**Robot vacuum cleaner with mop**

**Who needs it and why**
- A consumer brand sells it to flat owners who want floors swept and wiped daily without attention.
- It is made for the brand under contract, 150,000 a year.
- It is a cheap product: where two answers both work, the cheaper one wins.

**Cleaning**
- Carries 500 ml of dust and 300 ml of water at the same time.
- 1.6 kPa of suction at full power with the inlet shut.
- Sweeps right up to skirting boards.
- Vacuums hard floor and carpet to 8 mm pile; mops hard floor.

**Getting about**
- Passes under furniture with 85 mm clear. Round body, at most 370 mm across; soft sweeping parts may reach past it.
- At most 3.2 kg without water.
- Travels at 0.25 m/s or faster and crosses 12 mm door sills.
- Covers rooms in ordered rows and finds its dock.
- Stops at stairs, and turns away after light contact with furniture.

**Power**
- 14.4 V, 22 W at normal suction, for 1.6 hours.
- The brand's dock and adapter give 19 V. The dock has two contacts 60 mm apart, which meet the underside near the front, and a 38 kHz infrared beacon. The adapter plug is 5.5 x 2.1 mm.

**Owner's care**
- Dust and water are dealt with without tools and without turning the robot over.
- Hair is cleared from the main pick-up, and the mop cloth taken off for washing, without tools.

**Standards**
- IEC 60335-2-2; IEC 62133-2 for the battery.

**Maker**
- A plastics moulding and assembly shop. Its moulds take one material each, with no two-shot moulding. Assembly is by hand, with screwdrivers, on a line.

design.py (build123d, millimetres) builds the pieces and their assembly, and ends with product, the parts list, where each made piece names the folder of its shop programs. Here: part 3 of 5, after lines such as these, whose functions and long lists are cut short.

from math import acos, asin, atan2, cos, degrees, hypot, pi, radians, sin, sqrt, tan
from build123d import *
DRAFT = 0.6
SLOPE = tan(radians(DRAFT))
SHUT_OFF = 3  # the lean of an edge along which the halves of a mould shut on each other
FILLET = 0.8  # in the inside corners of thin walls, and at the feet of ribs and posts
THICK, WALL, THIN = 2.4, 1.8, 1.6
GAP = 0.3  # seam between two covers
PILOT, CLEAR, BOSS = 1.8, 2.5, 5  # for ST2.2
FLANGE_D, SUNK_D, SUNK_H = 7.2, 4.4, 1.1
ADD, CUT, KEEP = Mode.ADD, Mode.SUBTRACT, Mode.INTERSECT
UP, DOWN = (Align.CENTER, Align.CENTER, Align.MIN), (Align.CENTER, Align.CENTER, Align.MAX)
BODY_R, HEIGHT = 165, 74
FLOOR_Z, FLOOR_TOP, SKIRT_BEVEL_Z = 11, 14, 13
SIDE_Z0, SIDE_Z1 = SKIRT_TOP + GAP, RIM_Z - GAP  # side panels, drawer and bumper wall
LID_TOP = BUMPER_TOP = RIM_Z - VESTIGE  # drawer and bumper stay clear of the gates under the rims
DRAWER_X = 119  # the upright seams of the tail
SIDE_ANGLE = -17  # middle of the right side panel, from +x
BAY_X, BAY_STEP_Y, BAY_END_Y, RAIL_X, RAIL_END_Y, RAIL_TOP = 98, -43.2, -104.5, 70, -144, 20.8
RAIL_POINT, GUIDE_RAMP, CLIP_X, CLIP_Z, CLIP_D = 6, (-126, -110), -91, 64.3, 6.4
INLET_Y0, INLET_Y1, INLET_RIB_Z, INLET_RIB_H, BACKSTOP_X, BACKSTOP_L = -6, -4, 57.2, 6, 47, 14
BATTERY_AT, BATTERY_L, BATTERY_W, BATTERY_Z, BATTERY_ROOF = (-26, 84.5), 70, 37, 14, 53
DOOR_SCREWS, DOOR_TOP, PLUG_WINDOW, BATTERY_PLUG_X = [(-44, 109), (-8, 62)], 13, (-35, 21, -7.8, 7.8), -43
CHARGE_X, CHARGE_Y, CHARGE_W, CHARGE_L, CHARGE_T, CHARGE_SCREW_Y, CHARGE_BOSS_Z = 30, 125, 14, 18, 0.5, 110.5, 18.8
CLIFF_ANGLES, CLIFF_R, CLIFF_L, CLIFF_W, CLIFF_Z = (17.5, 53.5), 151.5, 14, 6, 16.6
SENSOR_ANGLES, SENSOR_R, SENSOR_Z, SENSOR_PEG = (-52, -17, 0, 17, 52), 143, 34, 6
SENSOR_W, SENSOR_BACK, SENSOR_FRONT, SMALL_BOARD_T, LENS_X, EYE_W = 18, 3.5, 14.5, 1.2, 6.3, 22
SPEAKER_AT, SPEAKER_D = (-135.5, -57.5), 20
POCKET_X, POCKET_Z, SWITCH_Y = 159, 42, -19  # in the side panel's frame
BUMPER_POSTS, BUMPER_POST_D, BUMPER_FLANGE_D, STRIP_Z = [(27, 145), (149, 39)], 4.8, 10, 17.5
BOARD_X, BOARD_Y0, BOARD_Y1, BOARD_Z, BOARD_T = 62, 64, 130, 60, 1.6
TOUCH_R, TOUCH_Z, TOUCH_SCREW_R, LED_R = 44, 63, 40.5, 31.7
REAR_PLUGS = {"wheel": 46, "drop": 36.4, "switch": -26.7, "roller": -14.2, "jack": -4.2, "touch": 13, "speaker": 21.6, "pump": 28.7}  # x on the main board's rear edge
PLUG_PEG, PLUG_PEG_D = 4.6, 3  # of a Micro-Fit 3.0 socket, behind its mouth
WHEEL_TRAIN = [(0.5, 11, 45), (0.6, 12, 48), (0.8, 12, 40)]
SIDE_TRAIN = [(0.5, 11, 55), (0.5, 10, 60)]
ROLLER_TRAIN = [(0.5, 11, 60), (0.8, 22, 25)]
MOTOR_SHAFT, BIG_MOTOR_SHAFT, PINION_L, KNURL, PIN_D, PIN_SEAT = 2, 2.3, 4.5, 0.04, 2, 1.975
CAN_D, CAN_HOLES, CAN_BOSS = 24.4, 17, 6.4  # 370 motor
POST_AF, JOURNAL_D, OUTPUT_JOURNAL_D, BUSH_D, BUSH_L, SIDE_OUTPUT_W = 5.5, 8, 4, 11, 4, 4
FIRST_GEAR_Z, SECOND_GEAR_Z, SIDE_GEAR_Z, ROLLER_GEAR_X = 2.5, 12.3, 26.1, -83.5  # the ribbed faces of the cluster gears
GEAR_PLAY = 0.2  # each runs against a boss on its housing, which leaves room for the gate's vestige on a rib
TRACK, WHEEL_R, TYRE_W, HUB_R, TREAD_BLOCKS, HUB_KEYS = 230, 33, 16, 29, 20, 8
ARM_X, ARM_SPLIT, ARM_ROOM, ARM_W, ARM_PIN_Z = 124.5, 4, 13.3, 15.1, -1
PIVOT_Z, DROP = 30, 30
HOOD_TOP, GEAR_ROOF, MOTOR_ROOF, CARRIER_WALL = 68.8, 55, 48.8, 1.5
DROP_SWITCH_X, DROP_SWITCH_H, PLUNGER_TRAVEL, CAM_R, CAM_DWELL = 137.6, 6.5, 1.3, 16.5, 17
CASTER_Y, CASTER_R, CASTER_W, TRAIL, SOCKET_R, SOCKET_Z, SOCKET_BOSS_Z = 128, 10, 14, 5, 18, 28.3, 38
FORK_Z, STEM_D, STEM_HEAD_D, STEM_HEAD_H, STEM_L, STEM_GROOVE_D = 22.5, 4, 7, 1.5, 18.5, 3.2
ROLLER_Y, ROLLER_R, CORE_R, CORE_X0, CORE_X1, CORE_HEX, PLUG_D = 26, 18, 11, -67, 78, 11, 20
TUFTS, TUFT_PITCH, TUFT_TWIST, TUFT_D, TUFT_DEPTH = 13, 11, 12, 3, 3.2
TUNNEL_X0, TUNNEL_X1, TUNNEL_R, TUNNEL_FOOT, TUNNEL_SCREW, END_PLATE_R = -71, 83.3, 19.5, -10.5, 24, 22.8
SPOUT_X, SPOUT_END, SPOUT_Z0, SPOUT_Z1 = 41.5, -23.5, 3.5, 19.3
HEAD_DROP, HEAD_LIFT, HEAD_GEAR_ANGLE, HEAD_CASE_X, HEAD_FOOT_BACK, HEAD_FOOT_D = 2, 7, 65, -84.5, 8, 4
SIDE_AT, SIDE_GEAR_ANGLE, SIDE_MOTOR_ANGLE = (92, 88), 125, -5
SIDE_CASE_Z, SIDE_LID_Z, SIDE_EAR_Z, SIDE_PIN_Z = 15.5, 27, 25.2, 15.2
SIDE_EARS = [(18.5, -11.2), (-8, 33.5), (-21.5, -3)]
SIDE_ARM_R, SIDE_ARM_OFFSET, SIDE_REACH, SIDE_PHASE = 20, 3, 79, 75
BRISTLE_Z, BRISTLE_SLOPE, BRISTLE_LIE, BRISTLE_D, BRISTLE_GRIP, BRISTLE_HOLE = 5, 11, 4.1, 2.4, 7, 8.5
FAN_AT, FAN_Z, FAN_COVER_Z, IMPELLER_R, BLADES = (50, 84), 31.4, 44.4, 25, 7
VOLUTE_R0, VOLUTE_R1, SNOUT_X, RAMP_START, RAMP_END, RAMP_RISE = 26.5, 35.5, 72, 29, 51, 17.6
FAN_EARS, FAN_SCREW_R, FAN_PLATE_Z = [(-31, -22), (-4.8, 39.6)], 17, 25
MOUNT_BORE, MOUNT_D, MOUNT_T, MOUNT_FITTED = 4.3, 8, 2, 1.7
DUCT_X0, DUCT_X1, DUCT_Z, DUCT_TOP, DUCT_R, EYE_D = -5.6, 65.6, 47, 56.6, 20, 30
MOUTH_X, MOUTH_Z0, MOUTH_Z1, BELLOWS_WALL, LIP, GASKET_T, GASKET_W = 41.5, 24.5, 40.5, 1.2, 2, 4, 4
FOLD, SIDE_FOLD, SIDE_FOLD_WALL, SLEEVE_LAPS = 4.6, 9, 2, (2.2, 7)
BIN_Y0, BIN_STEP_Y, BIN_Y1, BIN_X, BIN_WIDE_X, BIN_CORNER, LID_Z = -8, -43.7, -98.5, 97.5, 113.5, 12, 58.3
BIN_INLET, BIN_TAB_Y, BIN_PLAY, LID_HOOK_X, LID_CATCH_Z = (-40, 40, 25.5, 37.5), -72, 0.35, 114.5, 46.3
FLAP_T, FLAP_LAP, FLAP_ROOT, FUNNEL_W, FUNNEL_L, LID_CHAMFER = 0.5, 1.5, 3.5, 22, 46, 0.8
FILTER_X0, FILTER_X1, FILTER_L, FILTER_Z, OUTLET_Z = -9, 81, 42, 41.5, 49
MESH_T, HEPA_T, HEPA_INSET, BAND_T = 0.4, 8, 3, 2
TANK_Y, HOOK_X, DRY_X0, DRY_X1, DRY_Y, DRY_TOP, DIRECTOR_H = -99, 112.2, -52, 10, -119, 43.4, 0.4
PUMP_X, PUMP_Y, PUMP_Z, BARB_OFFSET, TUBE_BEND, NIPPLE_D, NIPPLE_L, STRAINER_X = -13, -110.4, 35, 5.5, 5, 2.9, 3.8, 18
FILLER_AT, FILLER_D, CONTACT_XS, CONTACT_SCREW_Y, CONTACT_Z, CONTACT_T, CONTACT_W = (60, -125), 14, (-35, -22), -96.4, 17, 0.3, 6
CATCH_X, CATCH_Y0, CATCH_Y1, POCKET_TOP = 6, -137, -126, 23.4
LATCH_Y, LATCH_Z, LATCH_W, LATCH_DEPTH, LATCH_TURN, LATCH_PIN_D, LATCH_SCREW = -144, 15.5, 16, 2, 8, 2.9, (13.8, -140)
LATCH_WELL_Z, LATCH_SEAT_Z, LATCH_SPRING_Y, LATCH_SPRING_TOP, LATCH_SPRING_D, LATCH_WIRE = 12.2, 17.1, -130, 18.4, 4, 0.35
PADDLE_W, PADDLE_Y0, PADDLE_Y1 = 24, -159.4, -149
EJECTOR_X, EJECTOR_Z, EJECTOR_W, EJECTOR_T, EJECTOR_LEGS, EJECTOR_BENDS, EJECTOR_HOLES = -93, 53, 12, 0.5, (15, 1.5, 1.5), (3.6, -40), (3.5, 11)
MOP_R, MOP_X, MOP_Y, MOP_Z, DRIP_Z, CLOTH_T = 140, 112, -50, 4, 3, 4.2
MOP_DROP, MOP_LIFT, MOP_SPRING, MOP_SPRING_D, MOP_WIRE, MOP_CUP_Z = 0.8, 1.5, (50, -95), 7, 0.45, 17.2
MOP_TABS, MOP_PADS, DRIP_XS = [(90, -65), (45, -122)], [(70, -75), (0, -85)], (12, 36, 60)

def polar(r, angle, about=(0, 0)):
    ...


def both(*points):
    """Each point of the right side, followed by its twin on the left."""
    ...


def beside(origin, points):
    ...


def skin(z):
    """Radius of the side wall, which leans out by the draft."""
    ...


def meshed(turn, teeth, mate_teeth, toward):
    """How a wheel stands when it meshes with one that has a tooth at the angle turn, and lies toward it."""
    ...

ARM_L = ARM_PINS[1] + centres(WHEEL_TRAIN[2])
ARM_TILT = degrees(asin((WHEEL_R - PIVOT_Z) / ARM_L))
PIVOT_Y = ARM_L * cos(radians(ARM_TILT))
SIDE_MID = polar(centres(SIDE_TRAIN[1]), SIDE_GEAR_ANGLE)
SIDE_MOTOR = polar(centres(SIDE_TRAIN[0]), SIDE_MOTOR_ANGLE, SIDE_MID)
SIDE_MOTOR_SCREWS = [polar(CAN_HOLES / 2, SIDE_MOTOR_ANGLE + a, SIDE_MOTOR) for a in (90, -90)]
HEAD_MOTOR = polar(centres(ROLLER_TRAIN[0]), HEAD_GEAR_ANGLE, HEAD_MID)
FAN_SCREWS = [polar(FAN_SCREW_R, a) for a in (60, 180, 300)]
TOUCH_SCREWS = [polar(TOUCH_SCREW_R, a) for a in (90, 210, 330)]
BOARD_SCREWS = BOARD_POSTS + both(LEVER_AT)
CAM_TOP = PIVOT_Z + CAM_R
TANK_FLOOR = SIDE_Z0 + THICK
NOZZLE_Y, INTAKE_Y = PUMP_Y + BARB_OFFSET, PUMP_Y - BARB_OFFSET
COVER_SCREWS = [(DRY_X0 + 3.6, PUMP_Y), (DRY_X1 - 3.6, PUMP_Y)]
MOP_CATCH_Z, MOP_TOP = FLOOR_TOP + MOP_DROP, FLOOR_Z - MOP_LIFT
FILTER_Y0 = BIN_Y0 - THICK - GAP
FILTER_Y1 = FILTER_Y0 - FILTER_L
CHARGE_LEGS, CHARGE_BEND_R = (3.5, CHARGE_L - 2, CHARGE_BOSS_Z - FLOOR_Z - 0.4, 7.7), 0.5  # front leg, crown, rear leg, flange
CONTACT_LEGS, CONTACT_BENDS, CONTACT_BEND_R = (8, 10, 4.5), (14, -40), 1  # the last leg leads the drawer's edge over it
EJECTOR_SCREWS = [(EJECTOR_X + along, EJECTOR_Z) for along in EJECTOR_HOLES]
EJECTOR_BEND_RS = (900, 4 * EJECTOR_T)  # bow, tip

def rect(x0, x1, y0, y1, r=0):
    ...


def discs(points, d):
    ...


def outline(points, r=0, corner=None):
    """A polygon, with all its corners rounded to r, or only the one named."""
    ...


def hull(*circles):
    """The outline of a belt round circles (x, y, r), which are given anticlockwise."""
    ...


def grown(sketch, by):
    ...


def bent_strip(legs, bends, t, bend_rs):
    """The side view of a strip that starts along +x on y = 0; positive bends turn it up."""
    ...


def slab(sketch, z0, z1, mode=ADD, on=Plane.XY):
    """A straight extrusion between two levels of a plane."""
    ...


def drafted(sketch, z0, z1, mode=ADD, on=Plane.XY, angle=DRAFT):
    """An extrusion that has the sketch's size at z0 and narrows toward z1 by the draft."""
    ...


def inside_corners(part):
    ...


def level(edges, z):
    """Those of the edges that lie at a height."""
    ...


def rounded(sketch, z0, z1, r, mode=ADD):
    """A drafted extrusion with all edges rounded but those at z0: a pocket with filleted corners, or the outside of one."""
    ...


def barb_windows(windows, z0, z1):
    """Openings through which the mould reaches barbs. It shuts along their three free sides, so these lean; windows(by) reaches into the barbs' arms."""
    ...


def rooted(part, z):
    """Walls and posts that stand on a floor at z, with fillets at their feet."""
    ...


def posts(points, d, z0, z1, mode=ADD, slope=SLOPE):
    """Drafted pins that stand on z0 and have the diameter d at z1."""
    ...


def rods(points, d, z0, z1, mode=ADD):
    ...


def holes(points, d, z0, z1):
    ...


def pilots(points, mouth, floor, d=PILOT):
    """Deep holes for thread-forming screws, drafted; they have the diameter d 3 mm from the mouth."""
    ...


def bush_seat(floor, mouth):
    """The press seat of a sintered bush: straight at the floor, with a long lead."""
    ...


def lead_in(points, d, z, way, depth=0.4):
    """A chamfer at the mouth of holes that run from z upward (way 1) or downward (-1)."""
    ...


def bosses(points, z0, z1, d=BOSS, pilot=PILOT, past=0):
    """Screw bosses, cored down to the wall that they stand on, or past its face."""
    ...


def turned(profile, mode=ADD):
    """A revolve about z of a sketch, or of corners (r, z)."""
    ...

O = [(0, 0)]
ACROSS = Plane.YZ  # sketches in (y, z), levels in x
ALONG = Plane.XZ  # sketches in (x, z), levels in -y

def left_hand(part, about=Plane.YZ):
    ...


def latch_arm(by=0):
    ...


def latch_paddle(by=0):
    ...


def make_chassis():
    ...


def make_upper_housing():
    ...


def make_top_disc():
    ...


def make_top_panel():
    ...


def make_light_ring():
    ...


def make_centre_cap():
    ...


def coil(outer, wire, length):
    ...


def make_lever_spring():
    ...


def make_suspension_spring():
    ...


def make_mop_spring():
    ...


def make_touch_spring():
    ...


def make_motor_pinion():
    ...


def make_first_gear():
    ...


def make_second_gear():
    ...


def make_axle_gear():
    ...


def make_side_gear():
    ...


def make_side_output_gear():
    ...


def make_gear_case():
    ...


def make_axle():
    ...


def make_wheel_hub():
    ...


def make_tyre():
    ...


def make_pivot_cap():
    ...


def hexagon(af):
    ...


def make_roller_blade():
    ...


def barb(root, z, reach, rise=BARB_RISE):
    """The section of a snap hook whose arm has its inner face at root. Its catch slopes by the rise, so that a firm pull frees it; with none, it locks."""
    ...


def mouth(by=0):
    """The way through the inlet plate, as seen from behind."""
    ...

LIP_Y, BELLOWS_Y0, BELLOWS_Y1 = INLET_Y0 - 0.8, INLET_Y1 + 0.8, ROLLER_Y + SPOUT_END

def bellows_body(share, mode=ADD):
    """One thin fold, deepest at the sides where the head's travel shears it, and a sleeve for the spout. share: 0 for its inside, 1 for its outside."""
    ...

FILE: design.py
def make_bellows():
    """A flange and a lip button it into the inlet plate."""
    with BuildPart() as p:
        bellows_body(1)
        low, high = (BELLOWS_Y1 + lap for lap in SLEEVE_LAPS)  # the sleeve's end slants with the tunnel
        slab(outline([(low, FLOOR_Z), (low, ROLLER_R + 8), (high + 0.1, ROLLER_R + SPOUT_Z1 - 2), (high + 2, FLOOR_Z)]), -60, 60, CUT, ACROSS)
        slab(mouth(LIP + 0.4), -INLET_Y1, -BELLOWS_Y0, on=ALONG)
        slab(mouth(LIP), -INLET_Y0, -LIP_Y, on=ALONG)
        bellows_body(0, CUT)
    return p.part


# ======== Side brushes
def side_outline(by=0):
    return hull((0, 0, 17.5 + by), (*SIDE_MOTOR_SCREWS[0], 5.1 + by), (*SIDE_MID, 16.3 + by))


def side_ears():
    with BuildSketch() as s:
        for x, y in SIDE_EARS:
            add(hull((x, y, 2.9), (-5 + (x + 5) * 0.6, 7 + (y - 7) * 0.6, 5)))
    return s.sketch


def make_right_side_case():
    floor = SIDE_CASE_Z + THIN
    with BuildPart() as p:
        rounded(side_outline(), SIDE_LID_Z, SIDE_CASE_Z, FILLET + THIN)
        slab(side_ears(), SIDE_EAR_Z, SIDE_LID_Z)
        rounded(side_outline(-THIN), SIDE_LID_Z, floor, FILLET, CUT)
        posts(O, 14.5, SIDE_CASE_Z, FLOOR_Z + 1.6)
        fillet(level(inside_corners(p.part), SIDE_CASE_Z), FILLET)
        bush_seat(floor - BUSH_L, floor)
        holes(O, JOURNAL_D + 1, FLOOR_Z, floor)
        rods([SIDE_MID], BOSS, SIDE_PIN_Z - 1, SIDE_CASE_Z)
        holes([SIDE_MID], PIN_SEAT, SIDE_PIN_Z, floor)
        holes(SIDE_EARS, CLEAR, SIDE_EAR_Z, SIDE_LID_Z)
    return p.part


def make_left_side_case():
    return left_hand(make_right_side_case())


def make_right_side_lid():
    top = SIDE_LID_Z + WALL
    with BuildPart() as p:
        slab(side_outline(), SIDE_LID_Z, top)
        slab(side_ears(), SIDE_LID_Z, top)
        rods([SIDE_MOTOR], CAN_D - 1, SIDE_LID_Z, top)
        holes([SIDE_MOTOR], CAN_BOSS + 0.2, SIDE_LID_Z, top)
        holes(SIDE_MOTOR_SCREWS, 3.2, SIDE_LID_Z, top)
        rods([SIDE_MID], BOSS, SIDE_GEAR_Z + GEAR_PLAY, top + 1.4)
        holes([SIDE_MID], PIN_D + 0.05, SIDE_GEAR_Z, top + 0.5)
        holes(O, 4.2, SIDE_LID_Z, top)
        holes(SIDE_EARS, CLEAR, SIDE_LID_Z, top)
    return p.part


def make_left_side_lid():
    return left_hand(make_right_side_lid())


def make_felt_washer():
    with BuildPart() as p:
        rods(O, 14.4, 0, 1.5)
        holes(O, JOURNAL_D - 0.4, 0, 1.5)
    return p.part


def bristle_place(arm, side=1):
    """Where a tuft leaves its arm, with z along the tuft. The arms trail their turning."""
    return Rot(0, 0, 120 * arm) * Pos(SIDE_ARM_R, -side * SIDE_ARM_OFFSET, BRISTLE_Z) * Rot(0, 90 + BRISTLE_SLOPE, 0)


BRUSH_Z, BRUSH_DISC_Z, BRUSH_SEAT_Z = 3.1, 8.8, 6.8


def brush_hub_blank(side):
    half = POST_AF / 2 + 0.08
    with BuildPart() as p:
        turned([(0, BRUSH_Z), (5.4, BRUSH_Z), (5.5, BRUSH_DISC_Z), (11, BRUSH_DISC_Z), (11, BRUSH_DISC_Z + 1), (5.5, BRUSH_DISC_Z + 1.4), (5.4, FLOOR_Z - 0.2), (0, FLOOR_Z - 0.2)])
        for arm in range(3):
            drafted(Rot(0, 0, 120 * arm) * rect(2, SIDE_ARM_R, -side * SIDE_ARM_OFFSET - 2.1, -side * SIDE_ARM_OFFSET + 2.1), BRUSH_DISC_Z, BRUSH_Z)
        drafted(rect(-half, half, -half, half, 0.4), FLOOR_Z, BRUSH_SEAT_Z, CUT)
        holes(O, CLEAR, BRUSH_Z, BRUSH_SEAT_Z)
        holes(O, 4.8, BRUSH_Z, BRUSH_SEAT_Z - 1.5)
    return p.part


def brush_hub(side):
    with BuildPart() as p:
        add(brush_hub_blank(side))
        with Locations(*[bristle_place(arm, side) * Pos(0, 0, -BRISTLE_HOLE) for arm in range(3)]):
            Cylinder(BRISTLE_D / 2, BRISTLE_HOLE + 1, align=UP, mode=CUT)
            Cone(0, BRISTLE_D / 2, 0.3 * BRISTLE_D, align=DOWN, mode=CUT)  # drill point
    return p.part


def make_right_brush_hub():
    return brush_hub(1)


def make_left_brush_hub():
    return brush_hub(-1)


# ======== Fan and air way
def volute(end=SNOUT_X + 6):
    """The room in the fan, seen from above: a spiral that opens clockwise into the exhaust snout."""
    spiral = [polar(VOLUTE_R0 + (VOLUTE_R1 - VOLUTE_R0) * k / 8, -25 - 315 * k / 8) for k in range(9)]
    with BuildSketch() as s:
        with BuildLine():
            for k in range(0, 8, 2):
                ThreePointArc(*spiral[k:k + 3])
            Polyline(spiral[-1], (43.6, -16), (54, -21), (end, -21), (end, -42), (41, -38), spiral[0])
        make_face()
    return s.sketch


def volute_wall(by):
    """The same outline, moved out by a wall and open at the snout."""
    with BuildSketch() as s:
        add(volute())
        offset(amount=by)
        add(rect(-60, SNOUT_X, -60, 60), mode=KEEP)
    return s.sketch


def ramp(z0, z1, mode=KEEP):
    """The layer between two levels, which rises along the snout to clear the wheel motor."""
    line = [(-80, 0), (RAMP_START, 0), (RAMP_END, RAMP_RISE), (130, RAMP_RISE)]
    side_view = outline([(u, z0 + h) for u, h in line] + [(u, z1 + h) for u, h in line[::-1]])
    return slab(side_view, -110, 110, mode, Plane((0, 0, 0), x_dir=(1, -1, 0), z_dir=(-1, -1, 0)))


def ramped(sketch, z0, z1):
    with BuildPart() as p:
        slab(sketch, z0, z1 + RAMP_RISE)
        ramp(z0, z1)
    return p.part


def fan_room():
    with BuildPart() as p:
        drafted(volute(), FAN_COVER_Z + RAMP_RISE + 1, FAN_Z)
        ramp(FAN_Z + THIN, FAN_COVER_Z + 5)
    return p.part

def make_fan_base():
    with BuildPart() as p:
        drafted(volute_wall(WALL), FAN_Z, FAN_COVER_Z + RAMP_RISE + 1)
        ramp(FAN_Z, FAN_COVER_Z)
        add(fan_room(), mode=CUT)
        fillet([edge for edge in inside_corners(p.part) if edge.length > 6], FILLET)
        for x, y in FAN_EARS:
            slab(hull((x, y, 4.2), (0.8 * x, 0.8 * y, 6)), FAN_Z, FAN_Z + THIN)
        holes(FAN_EARS, MOUNT_BORE + 0.5, FAN_Z, FAN_Z + THIN)
        holes(O, 8.2, FAN_Z, FAN_Z + THIN)
        bosses(FAN_SCREWS, FAN_Z, FAN_PLATE_Z)
        fillet([edge for edge in level(inside_corners(p.part), FAN_Z) if edge.radius > PILOT], FILLET)
    return p.part


def make_fan_cover():
    with BuildPart() as p:
        add(ramped(volute_wall(WALL - 0.2), FAN_COVER_Z, FAN_COVER_Z + THIN))
        with BuildSketch() as tongue:  # locates it for welding
            add(volute_wall(-0.3))
            add(volute_wall(-1.4), mode=CUT)
            add(outline([(-50, -50), (-12, -50), (40, 2), (40, 50), (-50, 50)]), mode=KEEP)
            add(rect(12, 30, -30, 0), mode=CUT)
        slab(tongue.sketch, FAN_COVER_Z - 1.2, FAN_COVER_Z)
        holes(O, EYE_D - 1.2, FAN_COVER_Z, FAN_COVER_Z + THIN)
    return p.part


IMPELLER_Z, SHROUD_Z = FAN_Z + THIN + 0.6, 41.4


def make_impeller():
    with BuildPart() as p:
        turned([(0, IMPELLER_Z), (IMPELLER_R, IMPELLER_Z), (IMPELLER_R, IMPELLER_Z + 1.4), (6, IMPELLER_Z + 1.4), (3.6, IMPELLER_Z + 3), (3.4, 40), (0, 40)])
        with BuildSketch() as blade:  # curved back from its clockwise turning
            with BuildLine(mode=Mode.PRIVATE):
                middle = ThreePointArc(polar(12.5, 5), polar(18, 32), polar(IMPELLER_R - 1.9, 51))
            SlotArc(middle, 1.5)
        with PolarLocations(0, BLADES):
            drafted(blade.sketch, IMPELLER_Z + 1.4, SHROUD_Z)
        holes(O, 2.97, IMPELLER_Z, 40)
    return p.part


def make_impeller_shroud():
    eye, r = EYE_D / 2 - 1.2, IMPELLER_R
    with BuildPart() as p:
        turned([(eye - 1.3, SHROUD_Z), (r - 1.05, SHROUD_Z), (r - 1.05, SHROUD_Z - 1), (r, SHROUD_Z - 1), (r, SHROUD_Z + 1.3), (eye + 0.6, SHROUD_Z + 1.3),
                (eye, SHROUD_Z + 2), (eye, FAN_COVER_Z + 1.1), (eye - 1.2, FAN_COVER_Z + 1.1)])
    return p.part


def make_fan_gasket():
    with BuildPart() as p:
        rods(O, 2 * DUCT_R - 1, 0, 1.5)
        holes(O, EYE_D, 0, 1.5)
    return p.part


def duct_outline(by=0, past=0):
    """The flat duct from the filter's outlet to the fan's eye."""
    with BuildSketch() as s:
        add(hull((DUCT_X0 + 6, 2, 6 + by), (DUCT_X1 - 6, 2, 6 + by), (*FAN_AT, DUCT_R + by)))
        add(rect(DUCT_X0 - by, DUCT_X1 + by, INLET_Y0 - past, 2))
        fillet(s.vertices().sort_by_distance((DUCT_X1 + by, 2, 0))[0], 60 - by)
    return s.sketch


def duct_span(mode=KEEP):
    """All that lies ahead of the duct's open end. The mould shuts along this, so it leans."""
    return drafted(rect(-200, 200, INLET_Y0, 200), DUCT_Z, DUCT_TOP, mode, angle=SHUT_OFF)


def make_duct():
    with BuildPart() as p:
        drafted(duct_outline(0, 1), DUCT_TOP, DUCT_Z)
        duct_span()
        rounded(duct_outline(-THIN, 2), DUCT_TOP, DUCT_Z + THIN, FILLET, CUT)
        holes([FAN_AT], EYE_D, DUCT_Z, DUCT_TOP)
        # a bead backs the inlet plate's narrow bar between the two openings
        drafted(rect(DUCT_X0 + 2, DUCT_X1 - 2, INLET_Y1, INLET_Y1 + 1.2), DUCT_Z, DUCT_Z - 2)
        chamfer(p.faces().sort_by(Axis.Z)[0].edges().sort_by(Axis.Y)[0], 0.5)
    return p.part


def make_duct_lid():
    top = DUCT_TOP + THIN
    with BuildPart() as p:
        slab(duct_outline(), DUCT_TOP, top)
        with BuildSketch() as tongue:  # locates it for welding
            add(duct_outline(-THIN - 0.1))
            add(duct_outline(-THIN - 1.2, 2), mode=CUT)
        slab(tongue.sketch, DUCT_TOP - 1.2, DUCT_TOP)
        slab(rect(DUCT_X0 + 0.1, DUCT_X1 - 0.1, INLET_Y0 + 0.1, INLET_Y1), top, SIDE_Z1)
        slab(rect(50, 58, 65, 66.4), top, BOARD_Z)  # the main board holds the duct down here
    return p.part


def make_inlet_plate():
    with BuildPart() as p:
        slab(rect(-BAY_X + 0.2, BAY_X - 0.2, FLOOR_TOP, SIDE_Z1), -INLET_Y0, -INLET_Y1, on=ALONG)
        lean = (SIDE_Z1 - FLOOR_TOP) * SLOPE
        wedge = outline([(INLET_Y0 - 0.1, FLOOR_TOP), (INLET_Y1 + 0.1, FLOOR_TOP), (INLET_Y1 + 0.1 + lean, SIDE_Z1), (INLET_Y0 - 0.1 - lean, SIDE_Z1)])
        for side in (1, -1):
            slab(wedge, side * (BAY_X - 3), side * (BAY_X - 0.2), on=ACROSS)
        slab(mouth(BELLOWS_WALL - 0.2), -INLET_Y0, -INLET_Y1, CUT, ALONG)
        slab(rect(DUCT_X0 - 0.1, DUCT_X1 + 0.1, DUCT_Z, SIDE_Z1), -INLET_Y0, -INLET_Y1, CUT, ALONG)
        # a clip that keeps the tail's leads down while the top goes on
        clip = rect(CLIP_X - 4.8, CLIP_X + 4.8, SIDE_Z1 - 1, CLIP_Z + 4.2) - discs([(CLIP_X, CLIP_Z)], CLIP_D) - rect(CLIP_X - 1, CLIP_X + 1, CLIP_Z, HEIGHT)
        slab(clip, -INLET_Y0, -INLET_Y1, on=ALONG)
        # a rib carries the ejector's reaction to the groove and the backstop
        drafted(rect(4 - BAY_X, DUCT_X0 - 1, INLET_RIB_Z - 0.7, INLET_RIB_Z + 0.7), -INLET_Y1, -INLET_Y1 - INLET_RIB_H, on=ALONG)
        drafted(discs(EJECTOR_SCREWS, BOSS), -INLET_Y1, -INLET_Y1 - 3.6, on=ALONG)
        slab(discs(EJECTOR_SCREWS, PILOT), -INLET_Y0, -INLET_Y1 - 3.6, CUT, ALONG)
    return p.part


def make_ejector_spring():
    """An evenly bowed leaf, drawn as the shut drawer flattens it. Free, its rounded tip stands 20 mm out; it presses with 9 N."""
    with BuildPart() as p:
        slab(bent_strip(EJECTOR_LEGS, EJECTOR_BENDS, EJECTOR_T, EJECTOR_BEND_RS), -EJECTOR_W / 2, EJECTOR_W / 2, on=ACROSS)
        holes([(0, y) for y in EJECTOR_HOLES], CLEAR, 0, EJECTOR_T)
    return p.part


def make_bin_gasket():
    """Two frames of soft foam, round the bin's inlet and round the filter's outlet. They stay squeezed when the drawer backs onto its latch."""
    with BuildPart() as p:
        with BuildSketch():
            add([mouth(LIP + 0.1 + GASKET_W), rect(DUCT_X0 + THIN - GASKET_W, DUCT_X1 - THIN + GASKET_W, MOUTH_Z1 + GASKET_W, SIDE_Z1, 2)])
            add([mouth(LIP + 0.1), rect(DUCT_X0 + THIN, DUCT_X1 - THIN, DUCT_Z + THIN, DUCT_TOP, 2)], mode=CUT)
        extrude(amount=GASKET_T)
    return p.part


# ======== Dust bin
def bin_outline(by=0):
    half = [(BIN_X + by, BIN_Y0 + by), (BIN_X + by, BIN_STEP_Y + by), (BIN_WIDE_X + by, BIN_STEP_Y + by), (BIN_WIDE_X + by, BIN_Y1 - by)]
    with BuildSketch() as s:
        add(outline(half + [(-x, y) for x, y in half[::-1]]))
        fillet(s.vertices().group_by(Axis.Y)[-1], 6 + by)
        fillet(s.vertices().group_by(Axis.Y)[0], BIN_CORNER + by)  # the tank's hooks reach round these
        fillet([v for v in s.vertices() if abs(v.X) > BIN_WIDE_X - 5 and v.Y > BIN_TAB_Y], 4 + by)
    return s.sketch


def rail_grooves(mouth_y, flare, length):
    """Bin and tank run on the chassis's rails in these. Their mouths flare, and find the rails."""
    half = [(1.2, RAIL_END_Y - 0.5), (1.2, mouth_y - length), (1.2 + flare, mouth_y), (1.2 + flare, mouth_y + 8)]
    with BuildSketch() as s:
        add([outline([(x + dx, y) for dx, y in half] + [(x - dx, y) for dx, y in half[::-1]]) for x in (-RAIL_X, RAIL_X)])
    return s.sketch


def bin_grooves():
    return rail_grooves(BIN_Y0, FUNNEL_W, FUNNEL_L)


def tank_grooves():
    return rail_grooves(TANK_Y, 2, 6)


def outlet_notch(by=0.2, mode=ADD):
    """The notch in the bin's front wall, in which the filter's spout lies. Its sides lean, as the mould shuts along them."""
    return drafted(rect(DUCT_X0 - by, DUCT_X1 + by, FILTER_Y0 - 3, BIN_Y0 + 1), LID_Z, OUTLET_Z - THIN, mode, angle=SHUT_OFF)


def make_dust_bin():
    with BuildPart() as p:
        drafted(bin_outline(), LID_Z, SIDE_Z0)
        for side in (1, -1):
            drafted(rect(side * (BIN_WIDE_X - BIN_CORNER - 1), side * (BIN_WIDE_X + 2.9), BIN_Y1, BIN_Y1 + 2.2), LID_Z, TANK_FLOOR)  # the tank hooks round these
            drafted(rect(side * (BIN_WIDE_X - 1), side * (BIN_WIDE_X + 0.9), BIN_TAB_Y - 6, BIN_TAB_Y + 6), LID_Z, LID_CATCH_Z)  # catches of the lid
        rounded(bin_outline(-THICK), LID_Z, TANK_FLOOR, THICK / 2, CUT)
        outlet_notch(mode=CUT)
        slab(bin_grooves(), SIDE_Z0, RAIL_TOP, CUT)
        for y, way in ((BIN_Y0, -1), (BIN_Y1, 1)):  # the latch rides over these chamfers
            slab(outline([(y, SIDE_Z0), (y + way * 2, SIDE_Z0), (y, SIDE_Z0 + 1.2)]), -CATCH_X - 4, CATCH_X + 4, CUT, ACROSS)
        slab(rect(*BIN_INLET, 3), -BIN_Y0 - 1, -BIN_Y0 + THICK + 0.6, CUT, ALONG)
    return p.part


def make_bin_flap():
    """It hangs inside the inlet by its upper edge, and the top of the inlet lies on y = 0. The draught opens it, and it falls shut on the dirt."""
    x0, x1, z0, z1 = BIN_INLET
    with BuildPart() as p:
        slab(rect(x0 - FLAP_LAP, x1 + FLAP_LAP, z0 - z1 - FLAP_LAP, FLAP_ROOT, 1.5), 0, FLAP_T)
    return p.part


def filter_outline(by=0):
    return rect(FILTER_X0 - by, FILTER_X1 + by, FILTER_Y1 - by, FILTER_Y0 + by, 3 + by)


def lid_windows(by=0):
    """The mould reaches the barbs through these."""
    with BuildSketch() as s:
        add([rect(side * (LID_HOOK_X - 2), side * (LID_HOOK_X + by), BIN_TAB_Y - 5, BIN_TAB_Y + 5) for side in (1, -1)])
    return s.sketch


def make_bin_lid():
    top, tab = LID_TOP, LID_HOOK_X
    with BuildPart() as p:
        slab(bin_outline(), LID_Z, top)
        chamfer(p.faces().sort_by(Axis.Z)[-1].edges(), LID_CHAMFER)
        with BuildSketch() as plug:
            add(bin_outline(-THICK - 0.15))
            add(grown(bin_outline(-THICK - 0.15), -THIN), mode=CUT)
            add(filter_outline(0.5), mode=CUT)
        slab(plug.sketch, LID_Z - 2.4, LID_Z)
        with BuildSketch() as nest:  # locates the filter frame for welding
            add(filter_outline(1.2))
            add(filter_outline(-0.1), mode=CUT)
            add(rect(-200, 200, FILTER_Y0 - 6, 0), mode=CUT)
        slab(nest.sketch, LID_Z - 1.5, LID_Z)
        for side in (1, -1):
            slab(rect(side * (BIN_WIDE_X - 1), side * (tab + THIN), BIN_TAB_Y - 8, BIN_TAB_Y + 8), LID_Z, top)
            drafted(rect(side * tab, side * (tab + THIN), BIN_TAB_Y - 8, BIN_TAB_Y + 8), LID_Z, LID_CATCH_Z - 2.7)
            slab(Rot(180, 0, 0) * barb(side * (tab + 0.15), 0.05 - LID_CATCH_Z, side * (tab - 0.8)), -BIN_TAB_Y - 4, -BIN_TAB_Y + 4, on=ALONG)
        barb_windows(lid_windows, top, LID_Z)
    return p.part


FILTER_TOP = LID_Z


def filter_room(by=0, mode=ADD):
    return rounded(filter_outline(by - THIN), FILTER_Z, FILTER_TOP - THIN, FILLET, mode)


def make_filter_frame():
    """A box that is closed but for its outlet and its underside, welded under the lid so that it comes off with it. The cassette goes in from below, and the suction draws it against four ribs."""
    with BuildPart() as p:
        drafted(rect(DUCT_X0, DUCT_X1, FILTER_Y0 - 1, BIN_Y0), FILTER_TOP, OUTLET_Z - THIN)
        outlet_notch(0, KEEP)
        drafted(filter_outline(), FILTER_Z, FILTER_TOP)
        filter_room(mode=CUT)
        drafted(rect(DUCT_X0 + THIN, DUCT_X1 - THIN, OUTLET_Z, FILTER_TOP - THIN - 0.1), -BIN_Y0, 3 - FILTER_Y0, CUT, ALONG)
        for x0, x1 in ((FILTER_X0 + 1, FILTER_X0 + 5), (FILTER_X1 - 5, FILTER_X1 - 1)):
            for y in (FILTER_Y0 - 10, FILTER_Y1 + 10):
                drafted(rect(x0, x1, y - 0.7, y + 0.7), FILTER_TOP - THIN, FILTER_Z + MESH_T + HEPA_T)
    return p.part


# ======== Water tank and mop. The tank's outer wall is the tail of the body
def tank_outline(by=0):
    with BuildSketch() as s:
        Circle(skin(LID_TOP) + by)
        add(rect(-DRAWER_X - by, DRAWER_X + by, -200, TANK_Y + by), mode=KEEP)
    return s.sketch


def dry_pocket(by=0, r=0):
    """The pump's room is moulded in from below: no seam lies between it and the water."""
    return rect(DRY_X0 - by, DRY_X1 + by, DRY_Y - by, TANK_Y - (0.9 if by > 1 else THICK + 0.2 - by), r)


def latch_pocket(by=0):
    return rect(-CATCH_X - by, CATCH_X + by, CATCH_Y0 - by, CATCH_Y1 + by, 1 + by)


def tank_chamfer():
    """The side view of the lead-in along the top of its front wall and hooks."""
    return outline([(TANK_Y - LID_CHAMFER, LID_TOP), (TANK_Y, LID_TOP - LID_CHAMFER), (TANK_Y + 6, LID_TOP - LID_CHAMFER), (TANK_Y + 6, LID_TOP)])


def hook_reach(side):
    """Trims a hook to its tip. The mould shuts along this, so it leans."""
    return drafted(rect(side * HOOK_X, side * 200, -200, 0), LID_TOP, SIDE_Z0, KEEP, angle=SHUT_OFF)


def hook_slot(side):
    with BuildPart() as p:
        with BuildSketch(mode=Mode.PRIVATE) as plan:
            add(rect(side * (HOOK_X - 1), side * (DRAWER_X - 2.2), TANK_Y + 0.1, TANK_Y + 3.1))
            fillet([v for v in plan.vertices() if abs(v.X) > HOOK_X], FILLET)
        drafted(plan.sketch, LID_TOP, TANK_FLOOR)
        hook_reach(side)
    return p.part


def make_water_tank():
    intake, roof = [(0, INTAKE_Y)], DRY_TOP + WALL
    with BuildPart() as p:
        drafted(tank_outline(), LID_TOP, SIDE_Z0)
        drafted(tank_outline(-THICK), LID_TOP, TANK_FLOOR, CUT)
        drafted(dry_pocket(2), TANK_FLOOR, roof)
        drafted(latch_pocket(THIN), TANK_FLOOR, POCKET_TOP + WALL)
        fillet(inside_corners(p.part), THICK / 2)
        for side in (1, -1):  # hooks that carry the bin
            with BuildPart():
                drafted(rect(side * (HOOK_X - 1), side * DRAWER_X, TANK_Y - 1, TANK_Y + 5.3), LID_TOP, SIDE_Z0)
                hook_reach(side)
            add(hook_slot(side), mode=CUT)
        slab(tank_outline(-1.3), LID_Z - DIRECTOR_H, LID_TOP, CUT)
        slab(tank_chamfer(), 1 - DRAWER_X, DRAWER_X - 1, CUT, ACROSS)
        # the pump's room, with a nipple through its roof for the suction hoses and two bosses for its cover
        rounded(dry_pocket(), SIDE_Z0, DRY_TOP, FILLET, CUT)
        for root, way in ((DRY_TOP, -1), (roof, 1)):
            posts(intake, NIPPLE_D, root, root + way * (NIPPLE_L - 1))
            posts(intake, 2.1, root + way * (NIPPLE_L - 1), root + way * NIPPLE_L, slope=(NIPPLE_D - 2.1) / 2)
        holes(intake, 1.3, DRY_TOP - NIPPLE_L, roof + NIPPLE_L)
        posts(COVER_SCREWS, 4.6, DRY_TOP, TANK_FLOOR)
        for (x, y), end in zip(COVER_SCREWS, (DRY_X0 - 1, DRY_X1 + 1)):
            drafted(rect(x, end, y - 1.5, y + 1.5), DRY_TOP, TANK_FLOOR)
        pilots(COVER_SCREWS, TANK_FLOOR, TANK_FLOOR + 12)
        rounded(latch_pocket(), SIDE_Z0, POCKET_TOP, FILLET, CUT)
        slab(tank_grooves(), SIDE_Z0, RAIL_TOP, CUT)
    return p.part


def make_pump_cover():
    """It carries the pump in two cradles, the contact studs and the nozzle, so that all are wired and hosed in the open. A leak drains past its edge."""
    nozzle, studs = [(0, NOZZLE_Y)], [(x, PUMP_Y) for x in CONTACT_XS]
    with BuildPart() as p:
        slab(dry_pocket(-0.2, FILLET), SIDE_Z0, TANK_FLOOR)
        for x in (PUMP_X - 28.5, PUMP_X - 15.5):
            drafted(rect(x - 0.9, x + 0.9, PUMP_Y - 7.6, PUMP_Y + 7.6), TANK_FLOOR, PUMP_Z - 4)
        slab(discs([(PUMP_Y, PUMP_Z)], 15.5), PUMP_X - 30, PUMP_X - 14, CUT, ACROSS)
        # a saddle backs the suction hose's bend, and pushes its end onto the tank's nipple
        drafted(rect(-TUBE_BEND, 3.4, INTAKE_Y - 0.9, INTAKE_Y + 0.9), TANK_FLOOR, PUMP_Z + TUBE_BEND - 1.5)
        slab(discs([(-TUBE_BEND, PUMP_Z + TUBE_BEND)], 2 * TUBE_BEND + 4.1), -INTAKE_Y - 1, -INTAKE_Y + 1, CUT, ALONG)
        posts(nozzle, NIPPLE_D, TANK_FLOOR, TANK_FLOOR + 6)
        holes(nozzle, 1.1, SIDE_Z0, TANK_FLOOR + 6)
        rods(studs, 8, TANK_FLOOR, TANK_FLOOR + 1.4)
        holes(studs, 2.95, SIDE_Z0, TANK_FLOOR + 1.4)
        holes(studs, 6.1, SIDE_Z0, SIDE_Z0 + 1)
        holes(COVER_SCREWS, 2.3, SIDE_Z0, TANK_FLOOR)
        lead_in(COVER_SCREWS, 2.3, SIDE_Z0, 1, SUNK_H)
    return p.part


def filler_recess(by=0):
    """The seat of the plug's head, with room for a fingertip beside it."""
    x, y = FILLER_AT
    return hull((x, y, FILLER_D / 2 + 2.7 + by), (x - 13, y, 6.5 + by))


def make_tank_lid():
    top = LID_TOP
    with BuildPart() as p:
        slab(tank_outline(-1.4), LID_Z, top)
        slab(filler_recess(THIN), LID_Z, LID_Z - 2)
        slab(filler_recess(), top - 2, top, CUT)
        holes([FILLER_AT], FILLER_D, LID_Z - 2, top)
        # the energy director, drawn before welding: it melts into the tank's ledge, and the lid sinks by its height
        extrude(Plane.XY.offset(LID_Z) * (tank_outline(-1.5) - tank_outline(-2.3)), amount=-DIRECTOR_H, taper=30)
    return p.part


def make_filler_plug():
    r = FILLER_D / 2
    with BuildPart() as p:
        turned([(0, 1.8), (0, 0), (r - 1.4, 0), (r - 1.4, -4), (r - 0.3, -4), (r + 0.2, -3), (r + 0.2, 0), (r + 2.3, 0), (r + 2.3, 1.8)])
        holes(O, 1.3, 0, 1.8)  # air vent
    return p.part


STUD_HEAD_D, STUD_HEAD_H, STUD_D, STUD_L = 6, 1, 3, 5


def make_contact_stud():
    with BuildPart() as p:
        turned([(0, 0), (STUD_HEAD_D / 2, 0), (STUD_HEAD_D / 2, STUD_HEAD_H), (STUD_D / 2, STUD_HEAD_H), (STUD_D / 2, STUD_HEAD_H + STUD_L - 0.3),
                (STUD_D / 2 - 0.3, STUD_HEAD_H + STUD_L), (0, STUD_HEAD_H + STUD_L)])
    return p.part


CONTACT_HOLE = 3.5


def make_tank_contact():
    with BuildPart() as p:
        slab(bent_strip(CONTACT_LEGS, CONTACT_BENDS, CONTACT_T, 2 * [CONTACT_BEND_R]), -CONTACT_W / 2, CONTACT_W / 2, on=ACROSS)
        holes([(0, CONTACT_HOLE)], CLEAR, 0, CONTACT_T)
    return p.part


def make_drawer_latch():
    """A rocker on two trunnions. With the thumb on the top, a finger under the tail presses its paddle up with 10 N: the hook drops, and the drawer springs out.
    The hook's face is square to the line from the trunnions, so no pull on the drawer turns it."""
    y, tip, half, under, top = CATCH_Y1 - 0.1, SIDE_Z0 + LATCH_DEPTH, CATCH_X - 1, LATCH_Z - 0.5, LATCH_Z + 1.7
    hook = [(y + 0.4, top), (y, SIDE_Z0), (y - 0.55, tip), (y - 2, tip), (y - 10.5, top)]
    with BuildPart() as p:
        slab(outline(hook), -half - 1, half + 1, on=ACROSS)
        drafted(rect(-half, half, CATCH_Y0 - 2, y + 2), top, tip + 1, KEEP)
        slab(latch_arm() + latch_paddle() + rect(-LATCH_W / 2 - 0.5, LATCH_W / 2 + 0.5, LATCH_Y - 3, LATCH_Y + 3), under, top)
        slab(discs([(LATCH_Y, LATCH_Z)], LATCH_PIN_D), -LATCH_W, LATCH_W, on=ACROSS)
        drafted(latch_paddle(), under, FLOOR_Z)
        drafted(latch_paddle(-THIN), top, FLOOR_Z + THIN, CUT)
        for side in (1, -1):  # these lugs rest on the chassis
            slab(rect(side * (PADDLE_W / 2 - 1), side * (PADDLE_W / 2 + 3), PADDLE_Y0 + 3, PADDLE_Y1 - 3), FLOOR_TOP, top)
        posts([(0, LATCH_SPRING_Y)], LATCH_SPRING_D + 0.5, under, LATCH_SPRING_TOP, CUT)
    return p.part


def make_latch_spring():
    return coil(LATCH_SPRING_D, LATCH_WIRE, LATCH_SPRING_TOP - LATCH_WELL_Z)


def mop_outline(by=0):
    with BuildSketch() as s:
        Circle(MOP_R + by)
        add(rect(-MOP_X - by, MOP_X + by, -200, MOP_Y + by), mode=KEEP)
        fillet(s.vertices(), 8 + by)
    return s.sketch


def mop_windows(by=0):
    """The mould reaches the barbs through these."""
    with BuildSketch() as s:
        for x, y in MOP_TABS:
            add([rect(side * (x - by), side * (x + 2.4), y - 3.4, y + 3.4) for side in (1, -1)])
    return s.sketch


DRIPS = both(*[(x, NOZZLE_Y) for x in DRIP_XS])


def make_mop_plate():
    """It floats on four hooks, and two springs press it to the floor whatever the tank holds."""
    top = MOP_Z + THICK
    with BuildPart() as p:
        drafted(mop_outline(), MOP_Z, MOP_TOP)
        rounded(mop_outline(-2), MOP_TOP, top, FILLET, CUT)
        # the springs are pressed onto these
        rods(both(MOP_SPRING), MOP_SPRING_D - 2 * MOP_WIRE + 0.1, top, top + 2)
        holes(both(MOP_SPRING), 3.6, top, top + 2)
        # the trough spreads the water to six nozzles
        with BuildPart(mode=Mode.PRIVATE) as trough:
            drafted(rect(-DRIP_XS[-1] - 5, DRIP_XS[-1] + 5, NOZZLE_Y - 4.6, NOZZLE_Y + 4.6, 3), top, MOP_TOP)
        rooted(trough.part, top)
        rounded(rect(-DRIP_XS[-1] - 3.6, DRIP_XS[-1] + 3.6, NOZZLE_Y - 3.2, NOZZLE_Y + 3.2, 1.6), MOP_TOP, top, FILLET, CUT)
        rods(DRIPS, 4, DRIP_Z, MOP_Z)
        holes(DRIPS, 1.2, DRIP_Z, top)
        for x, y in MOP_TABS:
            for side in (1, -1):
                drafted(rect(side * (x - 1.4), side * x, y - 3.6, y + 3.6), top, MOP_CATCH_Z + 2.6)
                slab(barb(side * (x - 0.1), MOP_CATCH_Z, side * (x + 0.8)), -y - 2.7, -y + 2.7, on=ALONG)
        barb_windows(mop_windows, MOP_Z, top)
    return p.part


def make_mop_cloth():
    """At its free thickness: the plate presses its pile onto the floor."""
    with BuildPart() as p:
        slab(mop_outline(1), 0, CLOTH_T)
    return p.part


# ======== Boards and contacts
def make_main_board():
    with BuildPart() as p:
        slab(rect(-BOARD_X, BOARD_X, BOARD_Y0, BOARD_Y1, 3), 0, BOARD_T)
        holes(BOARD_SCREWS, 2.7, 0, BOARD_T)
        holes([(BATTERY_PLUG_X - PLUG_PEG, BATTERY_AT[1]), (REAR_PLUGS["switch"], BOARD_Y0 + PLUG_PEG)], PLUG_PEG_D, 0, BOARD_T)
    return p.part


def make_touch_board():
    with BuildPart() as p:
        rods(O, 2 * TOUCH_R, 0, SMALL_BOARD_T)
        holes(TOUCH_SCREWS, 2.7, 0, SMALL_BOARD_T)
    return p.part


def make_sensor_board():
    with BuildPart() as p:
        slab(rect(-SENSOR_W / 2, SENSOR_W / 2, -SENSOR_BACK, SENSOR_FRONT, 1), 0, SMALL_BOARD_T)
        holes(O, 2.4, 0, SMALL_BOARD_T)
        holes(both((SENSOR_PEG, 0)), 1.7, 0, SMALL_BOARD_T)
    return p.part


def make_charging_plate():
    """The crown lies on z = 0, with a short leg at the front and the screw flange at the rear."""
    front, crown, rear, flange = CHARGE_LEGS
    side_view = Pos(-CHARGE_L / 2, front + CHARGE_BEND_R + CHARGE_T) * Rot(0, 0, -90) * bent_strip(CHARGE_LEGS, (90, 90, -90), CHARGE_T, 3 * [CHARGE_BEND_R])
    with BuildPart() as p:
        slab(side_view, -CHARGE_W / 2, CHARGE_W / 2, on=ACROSS)
        holes([(0, CHARGE_Y - CHARGE_SCREW_Y)], CLEAR, rear, rear + 3)
    return p.part


TOUCH_PAD_D, TOUCH_PAD_T = 16, 0.2


def make_touch_pad():
    with BuildPart() as p:
        rods(O, TOUCH_PAD_D, 0, TOUCH_PAD_T)
    return p.part


# ======== Bought parts
def screw(d, length, head_d, head_h, pointed=True, flange=0):
    """A cross-recessed pan head screw."""
    tip = [(0, -length), (0.1 * d, -length), (d / 2, 0.8 * d - length)] if pointed else [(0, -length), (0.38 * d, -length), (d / 2, 0.12 * d - length)]
    with BuildPart() as p:
        turned(tip + [(d / 2, 0), (head_d / 2, 0), (head_d / 2, 0.55 * head_h), (0.32 * head_d, head_h), (0, head_h)])
        if flange:
            rods(O, flange, 0, 0.6)
        for w, h in ((0.25, 0.06), (0.06, 0.25)):
            slab(rect(-w * head_d, w * head_d, -h * head_d, h * head_d), 0.4 * head_h, head_h, CUT)
    return p.part


def sunk_screw(length):
    with BuildPart() as p:
        turned([(0, -length), (0.2, -length), (1.1, 1.5 - length), (1.1, -SUNK_H), (SUNK_D / 2, 0), (0, 0)])
        for w, h in ((1.1, 0.25), (0.25, 1.1)):
            slab(rect(-w, w, -h, h), -0.7, 0, CUT)
    return p.part


def ring(bore, outside, width):
    with BuildPart() as p:
        rods(O, outside, 0, width)
        holes(O, bore, 0, width)
    return p.part


def dowel(d, length):
    with BuildPart() as p:
        rods(O, d, 0, length)
        chamfer(p.edges().filter_by(GeomType.CIRCLE), 0.1 * d)
    return p.part


def motor_can(d, length, boss, shaft_d, pitch, thread, encoder=False):
    """A brushed motor's stator: face on z = 0, two tapped holes on y, terminals or a Hall board at the back."""
    with BuildPart() as p:
        rods(O, d, -length, 0)
        chamfer(p.edges().filter_by(GeomType.CIRCLE), 0.6)
        rods(O, boss, 0, 0.27 * boss)
        holes([(0, pitch / 2), (0, -pitch / 2)], thread, -4, 0)
        if encoder:
            rods(O, d - 1, -length - 2.2, -length)
            slab(rect(8, 11, -4, 4), -length - 6, -length - 2.2)
        else:
            for side in (1, -1):
                slab(rect(side * (d / 2 - 3.4), side * (d / 2 - 3), -1, 1), -length - 3, -length)
        holes(O, shaft_d + 0.1, -length - 3, boss)
    return p.part


def motor_rotor(length, shaft_d, shaft, encoder=False):
    with BuildPart() as p:
        rods(O, shaft_d, -length - (5.5 if encoder else 0.5), shaft)
        rods(O, shaft_d + KNURL, shaft - PINION_L, shaft)
        if encoder:
            rods(O, 13, -length - 5.5, -length - 3)
    return p.part


def make_fan_stator():
    with BuildPart() as p:
        slab(hull(*[(x, y, 3.2) for x, y in FAN_SCREWS]), FAN_PLATE_Z - 1, FAN_PLATE_Z)
        rods(O, 27, FAN_PLATE_Z - 1, FAN_PLATE_Z + 2.5)
        rods(O, 8, FAN_PLATE_Z, FAN_Z + 1.4)
        holes(FAN_SCREWS, CLEAR, FAN_PLATE_Z - 1, FAN_PLATE_Z)
        holes(O, 3.1, 0, FAN_Z + 2)
    return p.part


def make_fan_rotor():
    with BuildPart() as p:
        turned([(0, 16), (11, 16), (13.5, 17.2), (13.5, FAN_PLATE_Z - 1.4), (1.5, FAN_PLATE_Z - 1.4), (1.5, 40), (0, 40)])
    return p.part


def make_battery():
    with BuildPart() as p:
        slab(rect(-BATTERY_W / 2, BATTERY_W / 2, 0, BATTERY_W, 9.2), -BATTERY_L / 2, BATTERY_L / 2, on=ACROSS)
    return p.part


def make_pump():
    """Its axis is z: the motor below, the head with two barbs above."""
    barbs = both((BARB_OFFSET, 0))
    with BuildPart() as p:
        rods(O, 15.5, -31, -12)
        slab(rect(-8.2, 8.2, -8.4, 8.4, 3), -12, 0)
        rods(barbs, 2.6, 0, 5)
        holes(barbs, 1.4, -3, 5)
    return p.part


def hose(*corners):
    """Silicone tube 2 x 4, from the origin through corners (x, z)."""
    with BuildPart() as p:
        with BuildLine(Plane.XZ) as path:
            FilletPolyline((0, 0), *corners, radius=TUBE_BEND)
        with BuildSketch(Plane((0, 0, 0), z_dir=path.line % 0)):
            Circle(2)
            Circle(1.1, mode=CUT)
        sweep(path=path.line)
    return p.part


def make_strainer():
    with BuildPart() as p:
        turned([(0.7, 0), (3.5, 0), (3.5, 3), (1.3, 4), (1.3, 8), (0.7, 8)])
        slab(rect(-4, 4, -0.7, 0.7), 0, 1.2, CUT)
    return p.part


def cassette_outline(by=0):
    inset = HEPA_INSET - by
    return rect(FILTER_X0 + inset, FILTER_X1 - inset, FILTER_Y1 + inset, FILTER_Y0 - inset, 1.5 + by)


def make_filter_mesh():
    with BuildPart() as p:
        slab(cassette_outline(), 0, MESH_T)
    return p.part


def make_hepa_filter():
    rim = HEPA_INSET + 1.8
    x0, x1 = FILTER_X0 + rim, FILTER_X1 - rim
    folds = [(x0 + (x1 - x0) * k / 40, 1 + (HEPA_T - 2.6) * (k % 2)) for k in range(41)]
    with BuildPart() as p:
        slab(cassette_outline(), 0, HEPA_T)
        slab(rect(x0, x1, FILTER_Y1 + rim, FILTER_Y0 - rim), 0, HEPA_T, CUT)
        slab(outline(folds + [(x, z + 1.2) for x, z in folds[::-1]]), -FILTER_Y0 + rim, -FILTER_Y1 - rim, on=ALONG)
    return p.part


def make_filter_band():
    with BuildPart() as p:
        slab(cassette_outline(BAND_T), 1, HEPA_T - 1)
        slab(cassette_outline(), 1, HEPA_T - 1, CUT)
    return p.part


def make_roller_tuft():
    with BuildPart() as p:
        turned([(0, 0), (TUFT_D / 2 + 0.04, 0), (TUFT_D / 2 + 0.04, TUFT_DEPTH), (2.2, ROLLER_R - CORE_R + TUFT_DEPTH - 0.15), (0, ROLLER_R - CORE_R + TUFT_DEPTH - 0.15)])
    return p.part


def make_side_tuft():
    """As the floor bends it: free, its tip would stand 7 mm lower."""
    with BuildPart() as p:
        rods(O, BRISTLE_D + 0.07, -BRISTLE_GRIP, 3)
        for fan in range(-2, 3):
            with Locations(Pos(0, -0.3 * fan, 2) * Rot(0, BRISTLE_LIE - BRISTLE_SLOPE, 0) * Rot(2 * fan, 0, 0)):
                Box(0.9, 0.5, SIDE_REACH - SIDE_ARM_R - 2, align=UP)
    return p.part


def make_hook_pad():
    with BuildPart() as p:
        slab(rect(-15, 15, -8, 8, 2), DRIP_Z, MOP_Z)
    return p.part


def make_drop_switch():
    with BuildPart() as p:
        slab(rect(-2.9, 2.9, -4, 8.8), 0, DROP_SWITCH_H)
        holes(O, 2.5, 0, 2)
        rods([(0, y) for y in (-2.7, 2.4, 7.5)], 0.9, DROP_SWITCH_H, DROP_SWITCH_H + 3)
    return p.part


def make_switch_plunger():
    """Pressed in by the gear lid's cam while the wheel stands on the floor."""
    with BuildPart() as p:
        rods(O, 2.4, CAM_TOP - MOTOR_ROOF, 1.8)
    return p.part

def make_cliff_sensor():
    with BuildPart() as p:
        slab(rect(-CLIFF_L / 2, CLIFF_L / 2, -CLIFF_W / 2, CLIFF_W / 2), 0, 10)
        rods(both((2.8, 0)), 3, -1.2, 0)
    return p.part


def make_light_barrier():
    with BuildPart() as p:
        slab(rect(-4.5, 4.5, -2.2, 2.2), -6.5, 0)
        slab(rect(-1.6, 1.6, -3, 3), -6.5, -1.7, CUT)
    return p.part


def make_speaker():
    with BuildPart() as p:
        turned([(0, 0.8), (8.5, 0.8), (8.5, 0), (SPEAKER_D / 2, 0), (SPEAKER_D / 2, 3), (5.5, 3.4), (5.5, 5), (0, 5)])
    return p.part


def make_main_switch():
    with BuildPart() as p:
        slab(rect(-10.5, 10.5, -7.5, 7.5), 0, 2)
        slab(rect(-9.5, 9.5, -6.35, 6.35), -11, 0)
        slab(outline([(-8.3, 2), (8.3, 2), (8.3, 5), (0, 3.1), (-8.3, 3)]), -5, 5, on=ALONG)
        for x in (-3.5, 3.5):
            slab(rect(x - 0.4, x + 0.4, -2.4, 2.4), -17.1, -11)
    return p.part


def make_jack():
    with BuildPart() as p:
        turned([(0, -13), (3.25, -13), (3.25, -8), (4, -8), (4, 0), (5, 0), (5, 2), (2.85, 2), (2.85, -7.5), (1, -7.5), (1, 0.5), (0, 0.5)])
    return p.part


def make_jack_nut():
    with BuildPart() as p:
        slab(hexagon(13), 0, 4)
        holes(O, 8, 0, 4)
    return p.part


def make_stem_clip():
    with BuildPart() as p:
        rods(O, 7, 0, 0.6)
        holes(O, STEM_GROOVE_D, 0, 0.6)
        slab(outline([(0, -1.35), (4, -1.6), (4, 1.6), (0, 1.35)]), 0, 0.6, CUT)
    return p.part


if __name__ == "__main__":
    SIDES = (1, -1)  # the right copy comes first
    HOME, FLIP = Location(), Rot(180, 0, 0)

    def at(point, z, turn=0):
        return Pos(*point, z) * Rot(0, 0, turn)

    def mirrored(side, point):
        return side * point[0], point[1]

    def mirrored_turn(side, angle):
        return angle if side > 0 else 180 - angle

    arms = [Location(Plane((side * ARM_X, PIVOT_Y, PIVOT_Z), x_dir=(0, *polar(1, 180 - ARM_TILT)), z_dir=(side, 0, 0))) for side in SIDES]
    wheels = [arm * Pos(ARM_L, 0, TRACK / 2 - ARM_X) for arm in arms]
    first_turn = meshed(0, *WHEEL_TRAIN[0][1:], 0)
    second_turn = meshed(first_turn, *WHEEL_TRAIN[1][1:], 0)
    axle_turn = meshed(second_turn, *WHEEL_TRAIN[2][1:], 0)

    def in_side_drive(point, z, turn=0):
        return [at(mirrored(side, beside(SIDE_AT, [point])[0]), z, mirrored_turn(side, turn)) for side in SIDES]

    side_gear_turn = meshed(SIDE_PHASE, *SIDE_TRAIN[1][:0:-1], SIDE_GEAR_ANGLE)
    side_pinion_turn = meshed(side_gear_turn, *SIDE_TRAIN[0][:0:-1], SIDE_MOTOR_ANGLE)
    side_motors = [place * FLIP for place in in_side_drive(SIDE_MOTOR, SIDE_LID_Z + WALL, SIDE_MOTOR_ANGLE)]
    brushes = in_side_drive((0, 0), 0, SIDE_PHASE)
    side_floor = SIDE_CASE_Z + THIN

    tunnel = Pos(0, ROLLER_Y, ROLLER_R)
    head = tunnel * Location(ACROSS)
    roller_gear_turn = meshed(0, *ROLLER_TRAIN[1][:0:-1], HEAD_GEAR_ANGLE)
    roller_pinion_turn = meshed(roller_gear_turn, *ROLLER_TRAIN[0][:0:-1], HEAD_GEAR_ANGLE)
    roller_motor = head * at(HEAD_MOTOR, TUNNEL_X0, HEAD_GEAR_ANGLE) * FLIP
    fan, caster, left_panel = at(FAN_AT, 0), Pos(0, CASTER_Y, 0), Rot(0, 0, -SIDE_ANGLE)
    caster_axis = caster * Pos(0, -TRAIL, CASTER_R) * Location(ACROSS)
    in_pocket = lambda y, depth=0: left_panel * Location(Plane((depth - POCKET_X, y, POCKET_Z), x_dir=(0, 1, 0), z_dir=(-1, 0, 0)))
    CAN_L, SHORT_CAN_L, BIG_CAN_L, SHAFT_L, BIG_SHAFT_L = 30.8, 25, 38, 6.7, 12.8
    HOSE_X, ROOF_Z, ARCH_Z = PUMP_X + 0.5, DRY_TOP + WALL + GAP, DRY_TOP + WALL + NIPPLE_L + TUBE_BEND
    ejector = Location(Plane((EJECTOR_X, INLET_Y0, EJECTOR_Z), x_dir=(0, 0, -1), z_dir=(0, -1, 0)))
    seated = Pos(0, -BIN_PLAY, 0)  # gasket and ejector push the bin back in the tank's hooks
    flap = seated * Pos(0, BIN_Y0 - THICK - (LID_Z - BIN_INLET[3]) * SLOPE, BIN_INLET[3]) * Rot(90 - DRAFT, 0, 0)

    tap_45, tap_65, tap_95 = (screw(2.2, length, 4.2, 1.8) for length in (4.5, 6.5, 9.5))
    flanged, wide_flanged, wafer = screw(2.2, 6.5, 4.2, 2, flange=FLANGE_D), screw(2.2, 4.5, 4.2, 2, flange=BUMPER_FLANGE_D), screw(2.2, 4.5, 4.5, 1)
    big_tap, sunk_65, sunk_75 = screw(2.9, 9.5, 5.5, 2.4), sunk_screw(6.5), sunk_screw(7.5)
    m25_5, m3_5, m3_6 = screw(2.5, 5, 5, 2.1, False), screw(3, 5, 5.6, 2.4, False), screw(3, 6, 5.6, 2.4, False)
    pin_14, pin_16, bush, mount = dowel(PIN_D, 14), dowel(PIN_D, 16), ring(JOURNAL_D, BUSH_D, BUSH_L), ring(MOUNT_BORE, MOUNT_D, MOUNT_T)
    outer_686, inner_686 = ring(8.6, 13, 5), ring(6, 8.2, 5)
    wheel_can, wheel_rotor = motor_can(CAN_D, CAN_L, CAN_BOSS, MOTOR_SHAFT, CAN_HOLES, 3, True), motor_rotor(CAN_L, MOTOR_SHAFT, SHAFT_L, True)
    side_can, side_rotor = motor_can(CAN_D, SHORT_CAN_L, CAN_BOSS, MOTOR_SHAFT, CAN_HOLES, 3), motor_rotor(SHORT_CAN_L, MOTOR_SHAFT, SHAFT_L)
    pinion, gear_case, first_gear, second_gear, axle_gear = make_motor_pinion(), make_gear_case(), make_first_gear(), make_second_gear(), make_axle_gear()
    axle, hub, tyre, suspension_spring, drop_switch = make_axle(), make_wheel_hub(), make_tyre(), make_suspension_spring(), make_drop_switch()
    side_gear, side_output_gear, felt, side_tuft = make_side_gear(), make_side_output_gear(), make_felt_washer(), make_side_tuft()
    blade, roller_tuft, pivot_cap, lever_spring, touch_spring = make_roller_blade(), make_roller_tuft(), make_pivot_cap(), make_lever_spring(), make_touch_spring()
    sensor_board, cliff_sensor, barrier, charging_plate = make_sensor_board(), make_cliff_sensor(), make_light_barrier(), make_charging_plate()
    contact, stud, hook_pad, plunger, mop_spring = make_tank_contact(), make_contact_stud(), make_hook_pad(), make_switch_plunger(), make_mop_spring()

    assembly = Compound(children=[
        HOME * make_chassis(),  # Chassis-1
        HOME * make_upper_housing(),  # Upper housing-1
        HOME * make_top_disc(),  # Top disc-1
        HOME * make_top_panel(),  # Top panel-1
        HOME * make_light_ring(),  # Light ring-1
        HOME * make_centre_cap(),  # Centre cap-1
